To: Design
Subject: Kick-off, internal cable for U.2 drives

System builders are fitting 2.5 inch U.2 NVMe drives to machines whose controller cards have Mini-SAS HD ports. They need one passive cable with an SFF-8643 plug for the controller, an SFF-8639 receptacle for the drive, and a SATA 15-pin power inlet on a short tail. We expect to sell 100,000 a year.

**Fixed by the neighbours**
- Controller: ports 11 mm apart, each taking two contact cards 1.0 mm thick on 4.0 mm centres. 36 fingers at 0.75 mm pitch. The port has a lip above its opening to lock behind.
- Drive: tongue 1.23 mm thick. 22 contacts at 1.27 mm pitch, 46 at 0.8 mm.
- Supply: 15 contacts at 1.27 mm pitch, on 18 AWG leads.

**Targets**
- Four PCIe 3.0 lanes at 85 ohm, within 10%.
- At least 800 mm between the data connectors. The power inlet reaches at least 100 mm from the drive end.
- 25 W to the drive at 12 V, with 5 V and 3.3 V also passed on.
- The controller end holds against a 50 N pull and releases with one thumb at 20 N or less, without tools.
- The drive end goes on with 60 N or less and stays on up to 6 N.
- Neither data end can be seated the wrong way round.
- Behind the drive, the hard body of the connector has a space 48 mm wide, 10 mm high and 30 mm deep.
- 0 to 55 °C in dry air. Moulded plastics to UL 94 V-0.
- Factory cost of 9 dollars or less.

**Our shop**
We are a cable and connector maker with our own moulding and stamping. Two limits matter. Our moulds open in a straight line with plain side slides, nothing cleverer. And we have nobody to solder fine-pitch joints one at a time, so fine joints must lie in straight rows that a machine can reach.

---

**Three faces that are already decided**

The standards fix what each connector touches. My freedom lies behind those faces: how 68 drive contacts become a few wires, how the controller end locks, and how the pull on the wires is kept off the solder.

I count the wires first. Four lanes need eight pairs, and the clock makes nine. Reset and the two-wire management bus add three single wires. Power needs 12 V, 5 V, 3.3 V and two returns. That is twelve data wires and five power wires, so seventeen leave the drive end. I buy 30 AWG twinax for the pairs, about 1.2 mm across. For power I take 18 AWG, 2.0 mm over the insulation, because the supply's leads are 18 AWG and the tail should not be the weakest wire. At 12 V, 25 W is 2.1 A.

**The drive end: 68 contacts, seventeen wires**

The obvious cheap layout solders the wires straight onto the contact tails. It fails on labour. Most of the 2.0 mm power wires would have to be joined by hand to three tails each, at 1.27 mm pitch, and the pairs' conductors and drains would be hand joints at 0.8 mm pitch, for which we have no labour. So I put a small board between the two rows of tails. The tails lie in straight rows on both faces, where a hot bar reaches them, and the board spreads the signals to pads at wire pitch: 2.4 mm for the pairs, 2.3 mm for power. The pairs go underneath and the power wires on top, toward the other side.

The 30 mm depth then has to be shared out. The nose takes 7.2 mm, the flange 2.0, the board 11.5, the plastic gripping the wires behind it 3.3, and the rear of the cover 2.6. That makes 26.6 mm.

Friction alone holds this end, so the contact force follows from the 6 N. At a friction of 0.15 the contacts must press with 6 / 0.15 = 40 N in all. The contacts are cantilevers of 0.3 mm phosphor bronze, and the tongue bends each by 0.28 mm. A wide one, 0.55 mm at the crown and 0.75 at the root, then presses about 0.8 N. A fine one, 0.30 and 0.46 mm, presses about 0.5 N. The sum is 22 × 0.8 + 46 × 0.5 = 40.6 N, shared almost equally between the upper and lower rows. Root stress in a wide one is 0.8 N × 5.45 mm / (0.75 × 0.3² / 6) = about 390 MPa, and a fine one reaches about 405 at its neck. Spring-temper strip yields at about 550 MPa, so it carries both. Grounds P4 and P12 stand 0.5 mm further forward and make first.

The insulator holds the contacts by barbs, with ribs of only 0.24 mm between the fine ones, and soldering takes place 0.8 mm behind it. PBT would soften there, so this one piece gets glass-filled PPS. A key 5.08 mm off centre blocks a reversed drive, and two tapered posts reach 1.7 mm ahead of the face to align it.

For the outside I consider a single shot of PVC over everything. It would be 2.5 mm thick under the board and 3.7 above it, would sink, and would put a lossy plastic against the pairs. I use two shots instead. A polypropylene inner mould, 39 × 5.4 mm, surrounds the board and wire ends. A PVC cover of 42.6 × 7.8 mm goes over that and over the insulator's flange, with walls mostly 1 to 2 mm thick. Two resin beads first close the contact passages, or the melt would run in among the springs.

**A latch inside an 11 mm pitch**

The housing is 10.8 mm wide, which leaves 0.2 mm between neighbours, so the latch has to sit on top. A separate steel latch would need its own die and an assembly step. With 9 dollars to spend, I mould the arm in one with the housing, in PA6-GF30.

Which way should it point? If the arm is rooted at the rear and points forward, the port's lip pushes on the catch about 2 mm above the root. At 50 N that is 100 N·mm, turning the catch down and out of engagement. If it is rooted at the front and runs back, the same moment lifts the catch into the lip. I root it at the front.

The arm is 0.85 mm thick and split into three bars. Its catch is 0.45 mm high and stands 0.35 mm behind the lip, with a ramp of about 15 degrees for entry. The gap under the pad's end is 1.6 mm, and the roof stops the travel. I estimate that about 5 N frees the catch, and that at 6 N the pad is down, the catch has sunk 0.45 mm and the bars are strained 1%. The roof thickens by 0.5 mm toward the rounded root. Two hooked posts overhang the pad by 0.4 mm a side, so a snagged wire cannot lift it far. The arm's front stands 1.2 mm ahead of the face. Upside down, it should meet the host's board before the plug seats.

Inside, two cards slide into slots in a 1 mm middle wall. A PA6 closure is moulded behind them, round their tails and the wires, with a key in each of two side windows in the housing. The pull runs from wires to closure, through those keys into the housing, and by the arm to the catch. Each key stands about 0.42 mm into its window over a height of 3.2 mm, so 50 N bears on 2.7 mm² at about 19 MPa.

**Power in**

Fifteen separate blades would mean fifteen parts and extra joints. The standard groups the blades in threes, so I stamp five brass combs, each with three blades, a bridge and one solder tab: five parts and five wires. At 1.5 A a contact, a comb carries 4.5 A, and so do the three drive contacts on 12 V. The price is that each precharge blade is bridged to its rail. It still makes 0.5 mm early, but has no separate path. The 3.3 V goes to the drive's auxiliary pin E3 and not to P3, because some newer drives switch off when P3 is live.

The solder starts 1.9 mm behind this insulator, so cheaper PBT-GF30 serves. A PVC grip, 31 × 6 mm with a waist and grooves, covers the rear.

**Tools and order of work**

At 100,000 a year, progressive dies pay for contacts and combs, and injection moulds for all the moulded pieces. The insulators' moulds open along the contacts, so every passage opens to the rear. Side slides and the core form the gap under the latch. The overmoulds shut steel on the wires, so these leave the host plug in three columns and the drive end in flat rows. Cards and board are made to our drawings; wire, sleeve, resin and cloth tape are bought.

Contacts are pressed into the drive insulator from behind, the board is pushed between their tails and soldered, and the resin is cured. Combs go into the power insulator. The pairs are cut to one length, sleeved and soldered at both ends, then the power wires are soldered and everything is tested. The cards go into the housing and the closure is moulded. Inner mould and covers follow, then tape and collars, and a second test.

**Against the brief**

- Length: met, more than 950 mm between data faces against 800. The power tail runs about 135 mm between the covers against 100: met.
- Space behind the drive: met, 42.6 × 7.8 × 26.6 mm in 48 × 10 × 30.
- 25 W: met at the blades and contacts, 2.1 A against 4.5 A. The board's copper isn't in the model yet: it must be sized for that current, then tested for heating. 5 V and 3.3 V have their combs and wires, but need their tracks too.
- Impedance: to be tested. I estimate 83 to 88 ohm on the cards and 78 to 88 on the board, whose low end is close to the 76.5 limit, so the pairs' tracks must be laid out to lift it. Loss over this length also needs measuring, and the finger assignment must be checked against SFF-9402.
- 50 N hold: open. I estimate 100 MPa at the latch root with the lip holding the arm down, and 150 without it. Damp nylon is weaker than dry: conditioned PA6-GF30 breaks at about 110 MPa. The root must be thickened before release, then tested conditioned.
- Thumb release: to be tested, about 5 N expected. The catch sinks only 0.1 mm more than it engages, so the tolerances of lip, catch and pad must be summed; if they use that up, the gap under the pad has to grow.
- Drive end: to be tested. I expect about 21 N on and 7 to 10 N off. Below a friction of 0.15 it misses the 6 N, and at 0.15 it holds just 6.1. The wide beams must be broadened to press harder, for which the 60 N leaves room.
- Wrong way round: met at the drive by the offset key. At the controller the latch's front relies on where the host's board ends: to be worked out from the port's drawing, then tested on a port.
- Temperature: to be tested. V-0: the PP, PBT and PA6 are ordered as V-0 grades. The PPS and PVC certificates are to be checked.
- Cost: not costed; parts, wire and labour have to be summed against the 9 dollars. The one-piece latch, the combs, and PPS in one place only all serve it.

Two production risks remain. The contact seats need tooling held to 0.02 mm. And PA6 is moulded hotter than solder melts, so the card joints must be checked after the closure is shot.

design.py (build123d, millimetres) builds the pieces and their assembly, and ends with product, the parts list, where each made piece names the folder of its shop programs. Its other words: bodies: what moves as one, the first standing still; joins: how the copies of a body hold; cables: drawn only; order: each copy with the way it comes from, and how far; show: about six seconds of the product at work; in_place: wound, tied or threaded where it sits; limbs: a latch, tab or flap that bends as part of its piece; yearly: how many are made in a year; spec: the ratings, loads, sizes and flows of such a product; tools: tool points with their payload.

FILE: design.py
"""Mini-SAS HD (SFF-8643) to U.2 (SFF-8639) cable with a SATA power inlet.
Each connector has its mating face at y = 0 and its wires toward +y."""
from functools import cache
from math import atan2, cos, radians, sin, tan, tau

from build123d import *


DRAFT = 0.5
INSERT_R = 0.4  # on edges that are moulded over

# Host plug, SFF-8643
HOST_W, HOST_H, HOST_L, HOST_R = 10.8, 10, 18.6, 0.6
MOUTH_W, MOUTH_H, MOUTH_L = 9.2, 8.3, 7
POCKET_W, POCKET_H, POCKET_Y = 8.7, 7.9, 8
WINDOW_Y, WINDOW_L, WINDOW_H, WINDOW_DEPTH = 16.9, 1.8, 3.2, 0.4
ROOF = HOST_H / 2
NOSE_Y, NOSE_Z, NOSE_R = -1.2, 4.3, 1.8  # the latch is the key: upside down, its nose meets the host's board
ARM_W, ARM_T, ARM_ROOT, ARM_TOP, ARM_END = 8, 0.85, 0.2, 7.25, 12.8  # 6 N press the pad to the roof: the catch sinks 0.45, the bars stretch 1%
ARM_R, FOOT_R, SILL_H = 0.5, 0.4, 0.5  # the latch's root is rounded and the roof thickens under it, for a pull of 50 N
SLIT_X, SLIT_W, SLIT_Z, SLIT_END = 1.7, 0.5, 5.7, 5
CATCH_W, CATCH_Y, CATCH_H, CATCH_LAND, CATCH_RAMP = 2.6, 5.5, 0.45, 0.3, 1.7  # stands 0.35 behind the port's lip, which has 1.3 before the guards
PAD_W, PAD_Y, RIDGE_W, RIDGE_L, RIDGE_H = 6.6, 6.8, 5, 1.6, 0.2
GUARD_W, GUARD_L, GUARD_TOP, HOOK_W, HOOK_T = 1.2, 1.8, 8.6, 2.4, 0.85
GUSSET_W, GUSSET_TOP = 0.8, 6
LATCH_Y, LATCH_SWING = 1, 7.8
CARD_W, CARD_T, CARD_L, CARD_GAP, CARD_Y, CARD_CORNER = 7.65, 1, 14.5, 4, 0.5, 0.4
LUG_W, LUG_Y, LUG_L, CARD_PLAY = 8.5, POCKET_Y - CARD_Y, 1.2, 0.1
CARD_BEVEL, CARD_BEVEL_L = 30, 0.4
FINGERS, FINGER_PITCH = 9, 0.75
CARD_ROWS = {"A": (-1, -1), "B": (-1, 1), "C": (1, -1), "D": (1, 1)}  # lower or upper card, lower or upper face

# Drive receptacle, SFF-8639; z = 0 lies in the middle of its slot
FACE_W, FACE_H, FACE_L, FACE_BEVEL, SHOULDER = 35.8, 4.6, 6.2, 0.25, 0.5
SLOT_W, SLOT_H, SLOT_L, LEAD_IN = 33.9, 1.4, 5.4, 0.15
KEY_X, KEY_W, KEY_SLOT_W, KEY_RISE = 5.08, 5.8, 4.9, 1.15
POST_X, POST_W, POST_H, POST_Z, POST_TIP, POST_L = 19, 2.4, 1.9, 0.45, 0.6, 1.7
FLANGE_Y, FLANGE_END, FLANGE_H = 7.2, 9.2, FACE_H + KEY_RISE + 0.05
EAR_X, EAR_END, BOARD_PLAY = 17.1, 11.2, 0.05  # two slotted ears hold the board's corners
MID_Z = KEY_RISE / 2  # the middle of flange, inner mould and cover
WIDE_PITCH, FINE_PITCH, S1_X, E7_X = 1.27, 0.8, 15.88, 15.48
S_XS = [S1_X - i * WIDE_PITCH for i in range(7)]
P_XS = [-S1_X + (14 - i) * WIDE_PITCH for i in range(15)]
KEY_XS = [KEY_X + (2.5 - i) * FINE_PITCH for i in range(6)]
FINE_XS = [E7_X - i * FINE_PITCH for i in range(40)]
VENT_W, VENT_Y, VENT_END = 0.5, 1.6, 5.4
STRIP_T, BEND_R = 0.3, 0.9
WIDE, FINE = (0.55, 0.75), (0.3, 0.46)  # a beam's width at crown and root; the drive's tongue of 1.23 bends each 0.28, to 0.8 and 0.5 N
TIP_Y, TIP_ANGLE, CROWN_Y, CROWN_Z, KNEE_Y, ROOT_Y = 1.25, 35, 1.9, 0.43, 5.6, 7.6
NECK_Y, NECK_L = 5.8, 0.4
FIRST_PINS, FIRST_LEAD = (4, 12), 0.5  # grounds P4 and P12 stand further forward and make first
CRANK_Y, CRANK_L, FLARE_Y, FLARE_H, TAIL_END = 9.8, 0.9, 12.1, 0.25, 12.65  # the tails' flared ends lead the board in
SHANK, BARB, BARB_YS, BITE = 0.04, 0.05, (8.25, 8.9), 0.04  # seats and shanks need a connector tool's tolerance of 0.02
LIP_L, LIP_Z, ROOM_Z, BEAM_PLAY, PASSAGE_H = 0.9, 1, 1.45, 0.03, 0.75  # each tip shelters behind a lip
BOARD_W, BOARD_L, BOARD_T, BOARD_NOTCH_R = 36, 11.5, 1.6, 0.6  # ordered 0.1 thicker or thinner at most
LAND_Y, LAND_L = 2, 2
SOLDER_T = 0.075  # under each tail
TAIL_Z = BOARD_T / 2 + SOLDER_T + STRIP_T / 2
BEAD_L, BEAD_H = 0.8, 0.7
INNER_W, INNER_H, INNER_END = 39, 5.4, 24
COVER_W, COVER_H, COVER_END, COVER_R = 42.6, 7.8, 25, 0.6
STEP_W, STEP_END = 35, 26.6
LABEL_W, LABEL_L, LABEL_Y, LABEL_DEPTH = 23.6, 8, 16.2, 0.15
PIN_X, PIN_D = 9.6, 1

# Power plug, SATA 15-pin; z = 0 is the face of the tongue that carries the blades
TONGUE_W, TONGUE_T, TONGUE_L, TONGUE_LEAD = 20.5, 1.23, 5.6, 0.3
L_KEY_W, L_KEY_H = 1.15, 2.4
GUIDE_X, GUIDE_W, GUIDE_H, CHANNEL_W, CHANNEL_H = 13.3, 2.4, 4, 1.5, 2.2
WALL_H, WALL_END, BACK_W, BACK_END = 3, 6.8, 28, 8.6
BLADE_W, BLADE_T, LONG_Y, SHORT_Y = 0.84, 0.4, 0.5, 1  # the blades lie flush with the tongue
TOE_W, TOE_L = 0.6, 0.5  # each blade's toe is pressed into the narrow end of its groove
BLADE_BARB, BLADE_BARB_Y, BRIDGE_L, TAB_W, TAB_END = 0.06, 7.4, 1.2, 2.5, 13
COMB_XS = [L_KEY_W / 2 + (i - 2) * 3 * WIDE_PITCH for i in range(5)]
LONG_BLADES = (3, 4, 5, 6, 7, 10, 12, 13)  # these make first
BLADE_TIPS = [LONG_Y if n in LONG_BLADES else SHORT_Y for n in range(1, 16)]
GRIP_W, GRIP_H, GRIP_END, GRIP_R = 31, 6, 17, 1.4
WAIST_Y, WAIST_R, WAIST_DEPTH = 10.8, 4, 0.7
GROOVE_YS, GROOVE_W, GROOVE_DEPTH = (13.7, 15), 0.7, 0.3  # the grip's grooves run out at top and bottom
RECESS_W, RECESS_L, RECESS_Y, RECESS_DEPTH = 18.2, 6.6, 11.8, 0.4

# Gates of the pieces that are moulded over, as place and size of the stub that stays
DRIVE_GATE = (POST_X + POST_W / 2, FLANGE_Y + 0.5, 0), (0.25, 1, 2)
INNER_GATE = (INNER_W / 2, 16, MID_Z), (0.25, 2, 1.2)
POWER_GATE = (0, WALL_END + 0.5, -GUIDE_H / 2), (2, 1, 0.25)

# Wires: 30 AWG twinax, sidebands, 18 AWG power
PAIR_D, SIDE_D, POWER_D, SLEEVE_D, BUNDLE_R = 1.2, 0.6, 2, 6.8, 2.3
STRANDS, STRAND_D, BRAID_TURNS, BUNDLE_TWIST = 8, 0.6, 36, 105
COLLAR_D, COLLAR_L, TAPE_T = 7.7, 12, 0.3
WRAP_T, WRAP_END = 0.5, STEP_END + 12
POWER_BUNDLE, DATA_BUNDLE = (-12.5, -2, -1.7, 2.7), (0.8, 13.4, -0.9, 1.5)  # from x to x and z to z, where the wires leave the wraps
WIRE_PAD_L, WIRE_PAD_EDGE = 2, 0.5  # solder pads, and their distance from a board's rear edge
PAIR_PITCH, POWER_PITCH = 3 * FINE_PITCH, 2.3
PAIR_XS = [E7_X - FINE_PITCH / 2 - i * PAIR_PITCH for i in range(9)]  # clock, then out and back for each lane
SIDE_GAPS = [x + PAIR_PITCH / 2 for x in PAIR_XS[5:2:-1]]  # the sidebands leave between the pairs
SIDE_XS = [x - 0.7 for x in SIDE_GAPS]  # their pads
POWER_XS = [-15.4 + i * POWER_PITCH for i in range(5)]  # orange, yellow, black, red, black
# Signal: its SFF-8643 fingers and its SFF-8639 pins, plus before minus, as on an NVMe host's port (SFF-9402)
PAIRS = {"REFCLK": ("A1 A2", "E7 E8"),
         "PET0": ("D4 D5", "E10 E11"), "PER0": ("B4 B5", "E14 E13"), "PET1": ("C4 C5", "S17 S18"), "PER1": ("A4 A5", "S21 S20"),
         "PET2": ("D7 D8", "S23 S24"), "PER2": ("B7 B8", "S27 S26"), "PET3": ("C7 C8", "E17 E18"), "PER3": ("A7 A8", "E21 E20")}
SIDEBANDS = {"PERST": ("B1", "E5"), "SMCLK": ("D2", "E23"), "SMDAT": ("D1", "E24")}
SIDE_ROWS = "BDC"  # the rows in which these three wires leave the host plug

DRIVE_AT = Location((0, 0.4, COVER_H / 2 - MID_Z))
HOST_AT = Location((-96.3, -5.6, ROOF))
POWER_AT = Location((-49.2, -1.4, GRIP_H / 2), (0, 0, 4.5))
COIL = [(-98, 26, 4.5), (-104, 49, 5), (-112, 73, 7.5), (-112.5, 99.5, 6.5), (-107.5, 125, 4.5), (-97, 149, 4.5), (-78, 166, 4),
        (-56, 173.5, 6.5), (-35.5, 168, 8.5), (-23.5, 147, 10), (-20, 121.5, 10.5), (-24, 98, 7.5), (-39.5, 83, 4.5), (-58.5, 73, 4),
        (-82.5, 72, 4), (-102.5, 87, 9), (-109.5, 111, 13), (-99.5, 137, 11.5), (-83, 159.5, 10.5), (-57, 162, 12.5), (-42.5, 144, 9.5),
        (-37.5, 124, 8), (-37, 103, 9.5), (-45, 78.5, 11), (-73, 63.5, 11.5), (-102.5, 72, 9), (-107, 91.5, 4), (-103, 114.5, 4.5),
        (-94, 140.5, 4), (-70, 157, 4), (-42, 159.5, 4), (-22.5, 145, 3.5), (-12, 124, 4), (-4, 101, 4.5)]
SAG = (7, 53, 1.5)
PIGTAIL = [  # colour, comb, way
    ("orange", 0, [(-11.5, 39, 2.6), (-3.5, 55, 2.5), (-2, 67, 6), (-23, 73.5, 10.5), (-38, 66.5, 8.5), (-48.5, 50.5, 7), (-54, 35, 5)]),
    ("yellow", 4, [(-10.5, 39, 5), (-5, 57, 4), (-8, 76, 5), (-18.5, 81.5, 7), (-33, 71.5, 5.5), (-42.5, 54.5, 5), (-45, 34.5, 4)]),
    ("black", 3, [(-8, 39, 5), (-4.5, 56.5, 8.5), (-7.5, 71, 11), (-20.5, 77.5, 13.5), (-36, 70.5, 12), (-46.5, 54, 9.5), (-48.5, 37.5, 5.5)]),
    ("red", 2, [(-5.5, 39, 5), (-3.5, 56.5, 6), (-9.5, 73.5, 7), (-17, 79, 9), (-37.5, 70, 8.5), (-49.5, 50, 4.5), (-51, 33, 3.5)]),
    ("black", 1, [(-3, 39, 5), (0, 54, 8), (-8.5, 69.5, 13.5), (-21, 72.5, 15.5), (-36.5, 65, 14), (-48, 50, 11.5), (-53.5, 33, 6.5)])]


def across(y):
    """A sketch plane across a connector; it looks toward the mating face."""
    return Plane.XZ.offset(-y)


def finger_x(number):
    return ((FINGERS + 1) / 2 - number) * FINGER_PITCH


def arm_under(y):
    return ARM_TOP - ARM_T + (y - ARM_ROOT) * tan(radians(DRAFT))


def roof_top(y):
    return ROOF + SILL_H * (1 - y / PAD_Y) - y * tan(radians(DRAFT))


def on_card(fingers, d):
    """Where a wire of that diameter lies on the pads behind these fingers."""
    card, face = CARD_ROWS[fingers[0]]
    numbers = [int(finger[1]) for finger in fingers.split()]
    return finger_x(sum(numbers) / len(numbers)), card * CARD_GAP / 2 + face * (CARD_T / 2 + d / 4)


# A wire's end is its diameter, its x and z on the pad, and its x and z where it leaves the plastic.
# They leave the host plug in three columns and the other plugs in rows, so that steel can shut on them
PAIR_Z, POWER_Z = -BOARD_T / 2 - PAIR_D / 4, BOARD_T / 2 + POWER_D / 4
HOST_WIRES = [*((PAIR_D, on_card(fingers, PAIR_D), on_card(fingers, PAIR_D)) for fingers, _ in PAIRS.values()),
              *((SIDE_D, on_card(finger, SIDE_D), on_card(f"{row}1 {row}2", PAIR_D)) for (finger, _), row in zip(SIDEBANDS.values(), SIDE_ROWS))]
DATA_WIRES = [*((PAIR_D, (x, PAIR_Z), (x, PAIR_Z)) for x in PAIR_XS),
              *((SIDE_D, (x, BOARD_T / 2 + SIDE_D / 4), (gap, PAIR_Z)) for x, gap in zip(SIDE_XS, SIDE_GAPS))]
FEED_WIRES = [(POWER_D, (x, POWER_Z), (x, POWER_Z)) for x in POWER_XS]
POWER_WIRES = [(POWER_D, (x, POWER_D / 4), (x, POWER_D / 4)) for x in COMB_XS]
DRIVE_WIRES, CARD_END, BOARD_END = DATA_WIRES + FEED_WIRES, CARD_Y + CARD_L, FLANGE_END + BOARD_L


def gate_stub(place, size):
    with BuildPart() as stub, Locations(place):
        Box(*size)
    return stub.part


def wire_runs(wires, start, end):
    """The wires where they run straight."""
    with BuildPart() as runs:
        with BuildSketch(across(end)):
            for d, _, leaves in wires:
                with Locations(leaves):
                    Circle(d / 2)
        extrude(amount=end - start)
    return runs.part


def wire_ends(wires, edge, end):
    """The room that soldered wires take in an overmould: bare on the pad, insulated from the board's or tab's edge on."""
    with BuildPart() as ends:
        for d, pad, leaves in wires:
            with BuildSketch(across(edge)), Locations(pad):
                Rectangle(0.7 * d, d / 2)
            extrude(amount=WIRE_PAD_EDGE + WIRE_PAD_L)
            for y, place in ((edge, pad), (end, leaves)):
                with BuildSketch(across(y)), Locations(place):
                    Circle(d / 2)
            loft(ruled=True)
    return ends.part


@cache
def make_host_housing():
    with BuildPart() as housing:
        for y, rise in ((0, SILL_H), (PAD_Y, 0), (HOST_L, 0)):
            lean = 2 * y * tan(radians(DRAFT))
            with BuildSketch(across(y)), Locations((0, rise / 2)):
                RectangleRounded(HOST_W - lean, HOST_H - lean + rise, HOST_R)
        loft(ruled=True)
        # Latch: three bars rise from the front of the roof and run back into the thumb pad
        with BuildPart() as latch:
            with BuildSketch(Plane.YZ) as side:
                foot, bend, toe = (ARM_ROOT, roof_top(ARM_ROOT)), (ARM_ROOT, arm_under(ARM_ROOT)), ARM_ROOT + 2 * FOOT_R
                Polygon((NOSE_Y, NOSE_Z), (toe, NOSE_Z), (toe, roof_top(toe)), foot, bend, (ARM_END, arm_under(ARM_END)),
                        (ARM_END, ARM_TOP), (NOSE_Y, ARM_TOP), align=None)
                for corner, radius in (((NOSE_Y, ARM_TOP), NOSE_R), (bend, ARM_R), (foot, FOOT_R)):
                    fillet(side.vertices().sort_by_distance(corner)[0], radius)
            extrude(amount=ARM_W / 2, both=True)
            crown = latch.faces().filter_by(GeomType.CYLINDER).sort_by(Axis.Y)[0]
            fillet(crown.edges().filter_by(GeomType.CIRCLE), HOST_R)
            with BuildSketch(Plane.XY.offset(SLIT_Z)):
                with Locations((SLIT_X, NOSE_Y)):
                    SlotOverall(2 * (SLIT_END - NOSE_Y), SLIT_W, rotation=90)
                Polygon((ARM_W / 2, SLIT_END - 1), (ARM_W / 2, ARM_END), (PAD_W / 2 - 0.1, ARM_END), (PAD_W / 2, PAD_Y), align=None)
                mirror(about=Plane.YZ)
            extrude(amount=ARM_TOP, mode=Mode.SUBTRACT)
        for width, end, land, ramp, height in ((CATCH_W, CATCH_Y, CATCH_LAND, CATCH_RAMP, CATCH_H), (RIDGE_W, ARM_END, RIDGE_L, RIDGE_H, RIDGE_H)):
            with BuildSketch(Plane.YZ), Locations((end, ARM_TOP)):
                Polygon((-land - ramp, 0), (0, 0), (0, height), (-land, height), align=None)
            extrude(amount=width / 2, both=True)
        # Guard posts: their hooks keep the pad from being lifted
        with BuildSketch(across(PAD_Y)) as guard:
            out, foot = HOST_W / 2 - 0.1, ROOF - HOST_R - 0.2
            Polygon((out - GUARD_W - GUSSET_W, foot), (out, foot), (out, GUARD_TOP), (out - HOOK_W, GUARD_TOP), (out - HOOK_W, GUARD_TOP - HOOK_T),
                    (out - GUARD_W, GUARD_TOP - HOOK_T), (out - GUARD_W, GUSSET_TOP), align=None)
            fillet(guard.vertices().group_by(Axis.Y)[-1].sort_by(Axis.X)[-1], HOST_R)
            mirror(about=Plane.YZ)
        extrude(amount=-GUARD_L)
        # Mouth, rear pocket, card slots and windows
        with BuildSketch(across(MOUTH_L)):
            RectangleRounded(MOUTH_W - 0.1, MOUTH_H - 0.1, 0.2)
        extrude(amount=MOUTH_L, taper=-DRAFT, mode=Mode.SUBTRACT)
        add(host_pocket(), mode=Mode.SUBTRACT)
        with BuildSketch(across(POCKET_Y)):
            with GridLocations(0, CARD_GAP, 1, 2):
                Rectangle(CARD_W + 2 * CARD_PLAY, CARD_T + 2 * CARD_PLAY)
        extrude(amount=POCKET_Y - MOUTH_L, mode=Mode.SUBTRACT)
        with Locations((0, WINDOW_Y, 0)):
            Box(HOST_W, WINDOW_L, WINDOW_H, mode=Mode.SUBTRACT)
    return housing.part


def host_pocket():
    with BuildPart() as pocket:
        with BuildSketch(across(POCKET_Y)):
            RectangleRounded(POCKET_W, POCKET_H, 0.2)
        extrude(amount=POCKET_Y - HOST_L, taper=-DRAFT)
    return pocket.part


@cache
def card_outline():
    """A slot in the housing's middle wall centres the card; the lugs bear on that wall, and the closure stands behind them."""
    with BuildSketch() as outline:
        Rectangle(CARD_W, CARD_L, align=(Align.CENTER, Align.MIN))
        chamfer(outline.vertices().group_by(Axis.Y)[0], CARD_CORNER)
        with Locations((0, LUG_Y)):
            Rectangle(LUG_W, LUG_L, align=(Align.CENTER, Align.MIN))
    return outline.sketch


@cache
def make_paddle_card():
    with BuildPart() as card:
        extrude(card_outline(), CARD_T)
        with BuildSketch(Plane.YZ):
            drop = CARD_BEVEL_L * tan(radians(CARD_BEVEL))
            Polygon((0, 0), (CARD_BEVEL_L, 0), (0, drop), align=None)
            Polygon((0, CARD_T), (0, CARD_T - drop), (CARD_BEVEL_L, CARD_T), align=None)
        extrude(amount=CARD_W, both=True, mode=Mode.SUBTRACT)
    return card.part


CARD_PLACES = [Location((0, CARD_Y, side * CARD_GAP / 2 - CARD_T / 2)) for side in (-1, 1)]


@cache
def make_host_closure():
    """Moulded into the housing, round the cards' tails; two keys stand in the windows."""
    with BuildPart() as closure:
        add(host_pocket())
        with Locations((0, WINDOW_Y, 0)):
            Box(HOST_W - 2 * WINDOW_DEPTH - 0.3, WINDOW_L, WINDOW_H)
        add([place * make_paddle_card() for place in CARD_PLACES], mode=Mode.SUBTRACT)
        add(wire_ends(HOST_WIRES, CARD_END, HOST_L), mode=Mode.SUBTRACT)
    return closure.part


def contact_line(rise):
    """The middle line of a contact as (y, z), from tail to tip; a raised one has a cranked tail."""
    tip_z = CROWN_Z + (CROWN_Y - TIP_Y) * tan(radians(TIP_ANGLE))
    crank = [(CRANK_Y + CRANK_L, TAIL_Z), (CRANK_Y, TAIL_Z + rise)] if rise else []
    return [(TAIL_END, TAIL_Z + FLARE_H), (FLARE_Y, TAIL_Z), *crank, (KNEE_Y, TAIL_Z + rise), (CROWN_Y, CROWN_Z + rise), (TIP_Y, tip_z + rise)]


def contact_edge(beam):
    """One edge of a contact's flat middle as (x, y): the beam widens to its root, two barbs point back, and a shoulder takes the push."""
    crown, root = beam
    shank = root / 2 + SHANK
    barbs = [p for y in BARB_YS for p in ((shank, y - 0.5), (shank + BARB, y), (shank, y + 0.1))]
    return [(crown / 2, NECK_Y), (root / 2, NECK_Y + NECK_L), (root / 2, ROOT_Y), (shank, ROOT_Y + 0.1), *barbs, (shank, FLANGE_END), (crown / 2, FLANGE_END)]


def seat_width(beam):
    return beam[1] + 2 * (SHANK + BARB - BITE)


@cache
def contact(beam, rise=0):
    with BuildPart() as spring:
        with BuildSketch(Plane.YZ):
            with BuildLine() as line:
                FilletPolyline(*contact_line(rise), radius=BEND_R + STRIP_T / 2)
            trace(line.wire(), line_width=STRIP_T)
        extrude(amount=beam[0] / 2, both=True)
        with BuildSketch(Plane.XY.offset(TAIL_Z + rise)):
            edge = contact_edge(beam)
            Polygon(*edge, *[(-x, y) for x, y in reversed(edge)], align=None)
        extrude(amount=STRIP_T / 2, both=True)
    return spring.part


def make_wide_contact():
    return contact(WIDE)


def make_fine_contact():
    return contact(FINE)


def make_key_contact():
    return contact(FINE, KEY_RISE)


WIDE_PLACES = [*(Location((x, 0, 0)) for x in S_XS), *(Location((x, -FIRST_LEAD if n in FIRST_PINS else 0, 0)) for n, x in enumerate(P_XS, 1))]
KEY_PLACES = [Location((x, 0, 0)) for x in KEY_XS]
FINE_PLACES = [Location((x, 0, 0), (0, 180, 0)) for x in FINE_XS]
BOARD_PLACE = Location((0, FLANGE_END, -BOARD_T / 2))
ROWS = [(WIDE_PLACES, WIDE, 0), (KEY_PLACES, FINE, KEY_RISE), (FINE_PLACES, FINE, 0)]

@cache
def drive_body():
    """The drive insulator's outside: nose, key, guide posts, flange and ears."""
    with BuildPart() as body:
        with BuildSketch(across(FLANGE_Y)) as nose:
            Rectangle(FACE_W, FACE_H)
            chamfer(nose.vertices().group_by(Axis.Y)[-1], SHOULDER)
            with Locations((KEY_X, KEY_RISE / 2)):
                Rectangle(KEY_W, FACE_H + KEY_RISE)
            with Locations((0, POST_Z)):
                Rectangle(2 * POST_X + POST_W, POST_H)
        extrude(amount=FLANGE_Y, taper=DRAFT)
        chamfer([edge for edge in body.edges().group_by(Axis.Y)[0].filter_by(Axis.X) if edge.length > POST_W], FACE_BEVEL)
        lean = 2 * FLANGE_Y * tan(radians(DRAFT))
        for side in (-1, 1):
            with BuildSketch(across(0)), Locations((side * POST_X, POST_Z)):
                Rectangle(POST_W - lean, POST_H - lean)
            with BuildSketch(across(-POST_L)), Locations((side * POST_X, POST_Z)):
                Rectangle(POST_TIP, POST_TIP)
            loft()
        with BuildSketch(across(FLANGE_Y)), Locations((0, MID_Z)):
            RectangleRounded(2 * POST_X + POST_W, FLANGE_H, INSERT_R)
        extrude(amount=FLANGE_Y - EAR_END)
        with BuildSketch(across(EAR_END)), Locations((0, MID_Z)):
            Rectangle(2 * EAR_X, FLANGE_H)
        extrude(amount=EAR_END - FLANGE_END, mode=Mode.SUBTRACT)
        fillet([edge for face in body.faces().group_by(Axis.Y)[-1] for edge in face.edges()], INSERT_R / 2)
    return body.part


def drive_slot():
    """The slot for the drive's tongue, and the room in which each beam gives way."""
    with BuildPart() as slot:
        for x, w, rise in ((0, SLOT_W, 0), (KEY_X, KEY_SLOT_W, KEY_RISE)):
            with BuildSketch(across(0)), Locations((x, rise / 2)):
                Rectangle(w + 0.05, SLOT_H + rise + 0.05)
            extrude(amount=-SLOT_L, taper=DRAFT)
            with BuildSketch(across(0)), Locations((x, rise / 2)):
                Rectangle(w + 2 * LEAD_IN, SLOT_H + rise + 2 * LEAD_IN)
            extrude(amount=-LEAD_IN, taper=45)
        for places, beam, rise in ROWS:
            room = Pos(0, ROOT_Y / 2, rise + (LIP_Z + ROOM_Z) / 2) * Box(seat_width(beam), ROOT_Y, ROOM_Z - LIP_Z, mode=Mode.PRIVATE)
            add([place * room for place in places])
    return slot.part


@cache
def contact_passage(beam, rise):
    """A T-shaped passage, open to the rear: the crown goes through its stem, root and shank lie in its bar and the barbs bite there."""
    with BuildPart() as passage:
        for y in (LIP_L, ROOT_Y):
            with BuildSketch(across(y)), Locations((0, TAIL_Z + rise + STRIP_T / 2)):
                lean = (y - LIP_L) * tan(radians(DRAFT))
                Rectangle(beam[0] + 2 * BEAM_PLAY + lean, PASSAGE_H + lean, align=(Align.CENTER, Align.MAX))
        loft()
        extrude(passage.faces().sort_by(Axis.Y)[-1], FLANGE_END + FIRST_LEAD - ROOT_Y)
        with BuildSketch(across(NECK_Y)), Locations((0, TAIL_Z + rise)):
            Rectangle(seat_width(beam), STRIP_T)
        extrude(amount=NECK_Y - FLANGE_END - FIRST_LEAD)
    return passage.part


def drive_passages():
    """All that opens to the rear: the contacts' passages, and the board's slots in the ears."""
    with BuildPart() as slots:
        with BuildSketch(across(EAR_END)):
            Rectangle(BOARD_W + 2 * BOARD_PLAY, BOARD_T + 2 * BOARD_PLAY)
        extrude(amount=EAR_END - FLANGE_END)
    return [slots.part, *(place * contact_passage(beam, rise) for places, beam, rise in ROWS for place in places)]


def drive_vents():
    """Slits over the ground contacts S1 and S4, and over E1."""
    with BuildPart() as vents:
        with Locations([(x, VENT_Y, ROOM_Z + rise) for x, rise in ((S_XS[0], 0), (S_XS[3], 0), (KEY_XS[0], KEY_RISE))]):
            Box(VENT_W, VENT_END - VENT_Y, FACE_H, align=(Align.CENTER, Align.MIN, Align.MIN))
    return vents.part


@cache
def make_drive_insulator():
    with BuildPart() as insulator:
        add(drive_body())
        for room in (drive_slot(), drive_passages(), drive_vents()):
            add(room, mode=Mode.SUBTRACT)
    return insulator.part


@cache
def make_transition_board():
    with BuildPart() as board:
        with BuildSketch() as outline:
            Rectangle(BOARD_W, BOARD_L, align=(Align.CENTER, Align.MIN))
            with Locations((BOARD_W / 2, BOARD_L / 2), (-BOARD_W / 2, BOARD_L / 2)):
                Circle(BOARD_NOTCH_R, mode=Mode.SUBTRACT)
        extrude(amount=BOARD_T)
    return board.part


def parted(outline, height, angle):
    """A slab about z = 0 with draft to both sides of its parting line."""
    with BuildPart() as slab:
        extrude(outline, height / 2, dir=(0, 0, 1))
        draft(slab.faces().sort_by(Axis.Z)[1:-1], Plane.XY, angle)
        mirror(about=Plane.XY)
    return slab.part


@cache
def inner_body():
    with BuildSketch() as outline, Locations((0, FLANGE_END)):
        Rectangle(INNER_W, INNER_END - FLANGE_END, align=(Align.CENTER, Align.MIN))
        fillet(outline.vertices().group_by(Axis.Y)[-1], 1)
    with BuildPart() as body:
        extrude(outline.sketch, INNER_H / 2, both=True)
        fillet([edge for edge in body.edges() if edge.center().Y > FLANGE_END + 1 and abs(edge.center().Z) > 1], INSERT_R)
    return Pos(Z=MID_Z) * body.part


def placed_contacts():
    return [place * contact(beam, rise) for places, beam, rise in ROWS for place in places]


@cache
def bead(side):
    """Resin in the corner between flange and board: it shuts the contacts' passages against the inner mould's melt."""
    with BuildPart() as resin:
        with BuildSketch(across(FLANGE_END)), Locations((0, side * (BOARD_T + BEAD_H) / 2)):
            Rectangle(2 * EAR_X, BEAD_H)
            if side > 0:
                with Locations((KEY_X, KEY_RISE / 2)):
                    Rectangle(KEY_W, BEAD_H + KEY_RISE)
        extrude(amount=-BEAD_L)
    return resin.part


@cache
def make_upper_bead():
    return bead(1) - placed_contacts()


@cache
def make_lower_bead():
    return bead(-1) - placed_contacts()


def soldered_board():
    """What the inner mould closes round: board, contacts, solder and wire ends."""
    found = [BOARD_PLACE * make_transition_board(), wire_ends(DRIVE_WIRES, BOARD_END, INNER_END), *placed_contacts()]
    for places, beam, _ in ROWS:
        with BuildPart() as solder:
            with BuildSketch(Plane.YZ):
                Polygon((FLANGE_END + BEAD_L, BOARD_T / 2), (TAIL_END, BOARD_T / 2), *contact_line(0)[:2], (FLANGE_END + BEAD_L, TAIL_Z), align=None)
            extrude(amount=beam[0] / 2, both=True)
        found += [place * solder.part for place in places]
    return found


@cache
def make_inner_mould():
    with BuildPart() as inner:
        add(inner_body())
        add([drive_body(), bead(1), bead(-1)], mode=Mode.SUBTRACT)
        add(soldered_board(), mode=Mode.SUBTRACT)
    return inner.part


@cache
def cover_body():
    with BuildSketch() as outline, Locations((0, FACE_L)):
        Rectangle(COVER_W, COVER_END - FACE_L, align=(Align.CENTER, Align.MIN))
        Rectangle(STEP_W, STEP_END - FACE_L, align=(Align.CENTER, Align.MIN))
        fillet(outline.vertices(), COVER_R)
    with BuildPart() as body:
        add(parted(outline.sketch, COVER_H, 1))
        fillet(body.edges().group_by(Axis.Z)[0] + body.edges().group_by(Axis.Z)[-1], COVER_R - 0.15)
        with BuildSketch(Plane.XY.offset(COVER_H / 2)), Locations((0, LABEL_Y)):
            RectangleRounded(LABEL_W, LABEL_L, COVER_R)
        extrude(amount=-LABEL_DEPTH, mode=Mode.SUBTRACT)
        # Marks of the pins that steady the inner mould
        with Locations((PIN_X, LABEL_Y, 0), (-PIN_X, LABEL_Y, 0)):
            Cylinder(PIN_D / 2, COVER_H, mode=Mode.SUBTRACT)
    return Pos(Z=MID_Z) * body.part


@cache
def make_drive_cover():
    with BuildPart() as cover:
        add(cover_body())
        add([drive_body(), inner_body(), gate_stub(*DRIVE_GATE), gate_stub(*INNER_GATE), wire_runs(DRIVE_WIRES, INNER_END, STEP_END)], mode=Mode.SUBTRACT)
    return cover.part


@cache
def comb_outline(number):
    """Three blades on a bridge, with one solder tab: the comb of that place in the row of five."""
    with BuildSketch() as outline:
        for i, tip in enumerate(BLADE_TIPS[3 * number:3 * number + 3], -1):
            edge = [(TOE_W / 2 - 0.1, tip), (TOE_W / 2, tip + 0.1), (TOE_W / 2, tip + TOE_L), (BLADE_W / 2, tip + TOE_L + 0.2), (BLADE_W / 2, BLADE_BARB_Y - 0.6),
                    (BLADE_W / 2 + BLADE_BARB, BLADE_BARB_Y), (BLADE_W / 2, BLADE_BARB_Y + 0.1), (BLADE_W / 2, BACK_END)]
            with Locations((i * WIDE_PITCH, 0)):
                Polygon(*edge, *[(-x, y) for x, y in reversed(edge)], align=None)
        with Locations((0, BACK_END)):
            Rectangle(2 * WIDE_PITCH + BLADE_W, BRIDGE_L, align=(Align.CENTER, Align.MIN))
            Rectangle(TAB_W, TAB_END - BACK_END, align=(Align.CENTER, Align.MIN))
        fillet(outline.vertices().filter_by_position(Axis.Y, BACK_END + BRIDGE_L, TAB_END), BLADE_T / 2)
    return outline.sketch


@cache
def comb(number):
    with BuildPart() as blades:
        extrude(comb_outline(number), BLADE_T / 2, both=True)
    return blades.part


def make_blade_comb():
    """For 5 V and 12 V, and turned over for 3.3 V."""
    return comb(2)


def make_earth_comb():
    return comb(1)


def make_return_comb():
    return comb(3)


COMB_PLACES = [Location((x, 0, -BLADE_T / 2), (0, 0 if i else 180, 0)) for i, x in enumerate(COMB_XS)]


def placed_combs():
    return [place * comb(number) for place, number in zip(COMB_PLACES, (2, 1, 2, 3, 2))]


@cache
def power_body():
    """The power insulator without its blade slots."""
    with BuildPart() as body:
        with BuildSketch(across(WALL_END)):
            Rectangle(2 * GUIDE_X, WALL_H)
        extrude(amount=WALL_END - TONGUE_L)
        with BuildSketch(across(WALL_END)):
            RectangleRounded(BACK_W, GUIDE_H, 2 * INSERT_R)
        extrude(amount=WALL_END - BACK_END)
        fillet(body.faces().sort_by(Axis.Y)[-1].edges(), INSERT_R)
        # End guides
        with BuildSketch(across(WALL_END)), GridLocations(2 * GUIDE_X, 0, 2, 1):
            RectangleRounded(GUIDE_W, GUIDE_H, 0.4)
        extrude(amount=WALL_END, taper=DRAFT)
        with BuildSketch(across(0)):
            RectangleRounded(2 * GUIDE_X - GUIDE_W + 2 * CHANNEL_W, CHANNEL_H, 0.3)
        extrude(amount=-TONGUE_L, taper=DRAFT, mode=Mode.SUBTRACT)
        # Tongue, with its L key beside blade 1
        with BuildPart() as tongue:
            with BuildSketch(across(TONGUE_L)), Locations((-TONGUE_W / 2, -TONGUE_T)):
                Rectangle(TONGUE_W, TONGUE_T, align=Align.MIN)
                Rectangle(L_KEY_W, L_KEY_H, align=Align.MIN)
            extrude(amount=TONGUE_L)
            walls = tongue.faces().filter_by(Plane.XZ, reverse=True)
            draft(walls - [walls.sort_by_distance((0, TONGUE_L / 2, 0))[0]], across(TONGUE_L), DRAFT)
            chamfer(tongue.faces().sort_by(Axis.Y)[0].edges(), TONGUE_LEAD)
    return body.part


def blade_slots():
    """Each groove ends at its blade's tip, and bites on the toe."""
    with BuildPart() as slots:
        with BuildSketch():
            for i, tip in enumerate(BLADE_TIPS):
                toe, shank = (TOE_W - BITE) / 2, BLADE_W / 2 + BLADE_BARB - BITE
                edge = [(toe, tip), (toe, tip + TOE_L - 0.1), (shank, tip + TOE_L + 0.1), (shank, BACK_END)]
                with Locations((COMB_XS[0] + (i - 1) * WIDE_PITCH, 0)):
                    Polygon(*edge, *[(-x, y) for x, y in reversed(edge)], align=None)
        extrude(amount=-BLADE_T)
    return slots.part


@cache
def make_power_insulator():
    with BuildPart() as insulator:
        add(power_body())
        add(blade_slots(), mode=Mode.SUBTRACT)
    return insulator.part


@cache
def grip_body():
    with BuildSketch() as outline:
        with Locations((0, TONGUE_L)):
            Rectangle(GRIP_W, GRIP_END - TONGUE_L, align=(Align.CENTER, Align.MIN))
        fillet(outline.vertices().group_by(Axis.Y)[-1], GRIP_R)
        fillet(outline.vertices().group_by(Axis.Y)[0], COVER_R)
        with Locations((0, WAIST_Y)), GridLocations(GRIP_W + 2 * (WAIST_R - WAIST_DEPTH), 0, 2, 1):
            Circle(WAIST_R, mode=Mode.SUBTRACT)
        fillet(outline.vertices().filter_by_position(Axis.Y, WAIST_Y - WAIST_R, WAIST_Y + WAIST_R), GRIP_R)
    with BuildPart() as body:
        add(parted(outline.sketch, GRIP_H, 1))
        fillet(body.edges().group_by(Axis.Z)[0] + body.edges().group_by(Axis.Z)[-1], COVER_R - 0.15)
        for side in (-1, 1):
            with BuildSketch(Plane.XY.offset(side * GRIP_H / 2)), Locations((0, RECESS_Y)):
                RectangleRounded(RECESS_W, RECESS_L, COVER_R)
            extrude(amount=-side * RECESS_DEPTH, mode=Mode.SUBTRACT)
        with Locations([(side * GRIP_W / 2, y, 0) for side in (-1, 1) for y in GROOVE_YS]):
            Box(2 * GROOVE_DEPTH, GROOVE_W, GRIP_H, mode=Mode.SUBTRACT)
    return body.part


@cache
def make_power_cover():
    with BuildPart() as cover:
        add(grip_body())
        add([power_body(), gate_stub(*POWER_GATE), wire_ends(POWER_WIRES, TAB_END, GRIP_END), *placed_combs()], mode=Mode.SUBTRACT)
    return cover.part


def make_collar():
    with BuildPart() as collar:
        Cylinder(COLLAR_D / 2, COLLAR_L, align=(Align.CENTER, Align.CENTER, Align.MIN))
        chamfer(collar.edges().filter_by(GeomType.CIRCLE), TAPE_T)
        Hole(SLEEVE_D / 2)
    return collar.part


def wrap(wires, bundle):
    """Tape wound tight on the wires after moulding, from their row at the cover to their bundle."""
    d, (_, z) = wires[0][:2]
    xs = [x for _, _, (x, _) in wires]
    row = (min(xs) - d / 2, max(xs) + d / 2, z - d / 2, z + d / 2)
    with BuildPart() as tape:
        for more, mode in ((WRAP_T, Mode.ADD), (0, Mode.SUBTRACT)):
            for y, (left, right, low, high) in ((STEP_END, row), (WRAP_END, bundle)):
                with BuildSketch(across(y)), Locations(((left + right) / 2, (low + high) / 2)):
                    RectangleRounded(right - left + 2 * more, high - low + 2 * more, 0.45 * d + more)
            loft(ruled=True, mode=mode)
    return tape.part


def make_power_wrap():
    return wrap(FEED_WIRES, POWER_BUNDLE)


def make_data_wrap():
    return wrap(DATA_WIRES, DATA_BUNDLE)


route = Spline(COIL, tangents=((-0.2, 1, 0), (0.3, -1, 0)))


def beside_route(t, angle, radius):
    """A place on the bundle's circle, t of the way along the sleeve."""
    along = route % t
    right = along.cross(Vector(0, 0, 1)).normalized()
    return route @ t + (right * cos(angle) + right.cross(along) * sin(angle)) * radius


def cable(d, finish, points):
    points = [Vector(p) for p in points]
    ways = [points[1] - points[0], *((b - a).normalized() + (c - b).normalized() for a, b, c in zip(points, points[1:], points[2:])), points[-1] - points[-2]]
    return {"d": d, "finish": finish, "through": [["cable", [round(v, 2) for v in p], [round(v, 3) for v in w.normalized()]] for p, w in zip(points, ways)]}


def on(place, x, y, z):
    return (place * Pos(x, y, z)).position


def way_out(place, wire, edge, *ys):
    """A wire's way from its pad out of the plug."""
    _, (pad_x, pad_z), (x, z) = wire
    return [on(place, pad_x, edge - WIRE_PAD_EDGE - WIRE_PAD_L / 2, pad_z), *(on(place, x, y, z) for y in ys)]


def cables():
    steps = [i / 48 for i in range(49)]
    found = [cable(SLEEVE_D - STRAND_D, "black fabric", [route @ t for t in steps])]
    for hand in (-1, 1):
        for strand in range(STRANDS):
            turns = [i / 5 for i in range(2, 5 * BRAID_TURNS - 1)]
            found.append(cable(STRAND_D, "black plastic", [beside_route(n / BRAID_TURNS, hand * tau * (n + strand / STRANDS), (SLEEVE_D - STRAND_D) / 2) for n in turns]))
    # The wires lie in a ring, the pairs in the order in which they leave the cards, and in two layers at the wrap's end
    ring = sorted(HOST_WIRES, key=lambda wire: atan2(*wire[2][::-1]) if wire[0] == PAIR_D else -1)
    left, right, low, high = DATA_BUNDLE
    for i, (host, drive) in enumerate(zip(HOST_WIRES, DATA_WIRES)):
        d, angle = host[0], tau * ((ring.index(host) + 0.5) / len(ring) - 0.5)
        if d == PAIR_D:
            x, z = right - d / 2 - i * (right - left - d) / (len(PAIRS) - 1), high - d / 2 if i in (1, 3, 5) else low + d / 2
        else:
            x, z = left + (i - len(PAIRS) + 1) * 1.5 * d, high - d / 2
        found.append(cable(d, "#7cc8e4 plastic" if d == PAIR_D else "#e8784a plastic", [
            *way_out(HOST_AT, host, CARD_END, HOST_L), *(beside_route(t, angle + t * radians(BUNDLE_TWIST), BUNDLE_R) for t in steps),
            Vector(SAG) + (0.7 * (x - (left + right) / 2), 0, z), on(DRIVE_AT, x, WRAP_END, z), *way_out(DRIVE_AT, drive, BOARD_END, INNER_END, STEP_END)[::-1]]))
    for (colour, number, way), drive in zip(PIGTAIL, FEED_WIRES):
        found.append(cable(POWER_D, f"{colour} plastic", [*way_out(DRIVE_AT, drive, BOARD_END, STEP_END), *way,
                                                          *way_out(POWER_AT, POWER_WIRES[number], TAB_END, GRIP_END)[::-1]]))
    return found


def collar_place(t, way):
    return Plane(route @ t, z_dir=route @ (t + way * COLLAR_L / route.length) - route @ t).location

if __name__ == "__main__":
    collar = make_collar()
    assembly = Compound(children=[
        DRIVE_AT * make_drive_insulator(),  # Drive insulator-1
        *[DRIVE_AT * place * make_wide_contact() for place in WIDE_PLACES],  # Wide contact
        *[DRIVE_AT * place * make_key_contact() for place in KEY_PLACES],  # Key contact
        *[DRIVE_AT * place * make_fine_contact() for place in FINE_PLACES],  # Fine contact
        DRIVE_AT * BOARD_PLACE * make_transition_board(),  # Transition board-1
        DRIVE_AT * make_upper_bead(),  # Upper bead-1
        DRIVE_AT * make_lower_bead(),  # Lower bead-1
        DRIVE_AT * make_inner_mould(),  # Inner mould-1
        DRIVE_AT * make_drive_cover(),  # Drive cover-1
        DRIVE_AT * make_power_wrap(),  # Power wrap-1
        DRIVE_AT * make_data_wrap(),  # Data wrap-1
        POWER_AT * make_power_insulator(),  # Power insulator-1
        *[POWER_AT * place * make_blade_comb() for place in COMB_PLACES[::2]],  # Blade comb
        POWER_AT * COMB_PLACES[1] * make_earth_comb(),  # Earth comb-1
        POWER_AT * COMB_PLACES[3] * make_return_comb(),  # Return comb-1
        POWER_AT * make_power_cover(),  # Power cover-1
        HOST_AT * make_host_housing(),  # Host housing-1
        *[HOST_AT * place * make_paddle_card() for place in CARD_PLACES],  # Paddle card
        HOST_AT * make_host_closure(),  # Host closure-1
        *[collar_place(t, way) * collar for t, way in ((0, 1), (1, -1))],  # Collar
    ])


def copies(piece, count):
    return [f"{piece}-{i + 1}" for i in range(count)]


def made(name, material, finish, **more):
    return name, {"folder": name.lower().replace(" ", "_"), "material": material, "finish": finish, **more}


CONTACTS = copies("Wide contact", 22) + copies("Key contact", 6) + copies("Fine contact", 40)
COMBS, CARDS = [*copies("Blade comb", 3), "Earth comb-1", "Return comb-1"], copies("Paddle card", 2)
BEADS, WRAPS = ["Upper bead-1", "Lower bead-1"], ["Power wrap-1", "Data wrap-1"]
RESIN = {"bought": "UV-cure acrylate resin, dispensed", "material": "resin", "finish": "clear"}
TAPE = {"bought": "acetate cloth tape 12 mm, wound", "material": "fabric", "finish": "black fabric"}
POWER_BACK = [-sin(radians(POWER_AT.orientation.Z)), cos(radians(POWER_AT.orientation.Z)), 0]

product = {
    "name": "Mini-SAS HD (SFF-8643) to U.2 (SFF-8639) cable with SATA power",
    "yearly": 100000,
    "pieces": dict([
        made("Drive insulator", "PPS-GF40", "black plastic"),
        made("Wide contact", "phosphor bronze", "gold", flexible=True),  # contacts and combs have gold where they mate and tin on their tails
        made("Key contact", "phosphor bronze", "gold", flexible=True),
        made("Fine contact", "phosphor bronze", "gold", flexible=True),
        made("Transition board", "FR4", "green"),
        made("Inner mould", "PP V0", "black plastic"),
        made("Drive cover", "PVC", "black plastic"),  # both covers are plasticised PVC
        made("Power insulator", "PBT-GF30 V0", "black plastic"),
        *(made(name, "brass C260", "gold") for name in ("Blade comb", "Earth comb", "Return comb")),
        made("Power cover", "PVC", "black plastic"),
        made("Host housing", "PA6-GF30 V0", "black plastic"),
        made("Paddle card", "FR4", "#d8d8bc plastic"),  # bare laminate in the mouth, green mask behind the fingers
        made("Host closure", "PA6 V0", "black plastic"),
        ("Upper bead", RESIN), ("Lower bead", RESIN), ("Power wrap", TAPE), ("Data wrap", TAPE), ("Collar", TAPE)]),
    "bodies": {"cable": []},
    # The contacts are drawn free: they press on the drive's tongue
    "joins": [*([c, "Drive insulator-1", "press"] for c in CONTACTS), *([c, "Transition board-1", "solder"] for c in CONTACTS),
              *([c, "Transition board-1", "glue"] for c in BEADS), ["Inner mould-1", "Transition board-1", "overmould"],
              *(["Drive cover-1", c, "overmould"] for c in ("Inner mould-1", "Drive insulator-1")),
              *([c, "Power insulator-1", "press"] for c in COMBS), *(["Power cover-1", c, "overmould"] for c in [*COMBS, "Power insulator-1"]),
              *(["Host closure-1", c, "overmould"] for c in [*CARDS, "Host housing-1"])],
    "limbs": [{"name": "latch", "of": "Host housing-1", "box": [[-ARM_W / 2 - 0.05, LATCH_Y, GUSSET_TOP + 0.1], [ARM_W / 2 + 0.05, ARM_END + 0.1, ARM_TOP + CATCH_H]],
               "at": list(on(HOST_AT, 0, LATCH_Y, ARM_TOP - ARM_T / 2)), "axis": [-1, 0, 0], "range": [0, LATCH_SWING]}],
    "cables": cables(),
    "order": [
        {"put": ["Drive insulator-1"]},
        *({"put": CONTACTS[first::3], "from": [0, 1, 0], "travel": 12} for first in range(3)),
        {"put": ["Transition board-1"], "from": [0, 1, 0], "travel": 8},
        *({"put": [c], "in_place": "poured"} for c in BEADS),
        {"put": ["Power insulator-1"], "from": [0, 0, 1], "travel": 10},
        *({"put": some, "from": POWER_BACK, "travel": 12} for some in (COMBS[:3], COMBS[3:])),
        {"put": ["Host housing-1"], "from": [0, 0, 1], "travel": 20},
        {"put": CARDS, "from": [0, 1, 0], "travel": 20},
        *({"put": [c], "from": [0, 1, 0], "travel": 25} for c in ("Host closure-1", "Inner mould-1")),
        *({"put": [c], "from": [0, 1, 0], "travel": 35} for c in ("Drive cover-1", "Power cover-1")),
        *({"put": [c], "in_place": "wound"} for c in WRAPS + copies("Collar", 2))],
    # The watts pass through to the drive; the cable itself loses about 0.1
    "spec": {"volts": 12, "watts": 25, "amps": {"Blade comb-3": 4.5, "Wide contact-21": 1.5},
             "mates": [["Host housing-1", "SFF-8643 plug"], ["Drive insulator-1", "SFF-8639 receptacle"], ["Power insulator-1", "SATA 15-pin power plug"]],
             "loads": [{"on": "Host housing-1", "newtons": 50, "way": [0, -1, 0], "at": list(on(HOST_AT, 0, CATCH_Y, ARM_TOP + CATCH_H / 2))}],
             "swap": {"pull": [0, 1, 0], "grip": "Host housing-1", "release": "latch", "tools": False}},
    "show": [{"move": {"latch": LATCH_SWING}, "seconds": 1.5}, {"move": {"latch": 0}, "seconds": 1.5}] * 2,
}
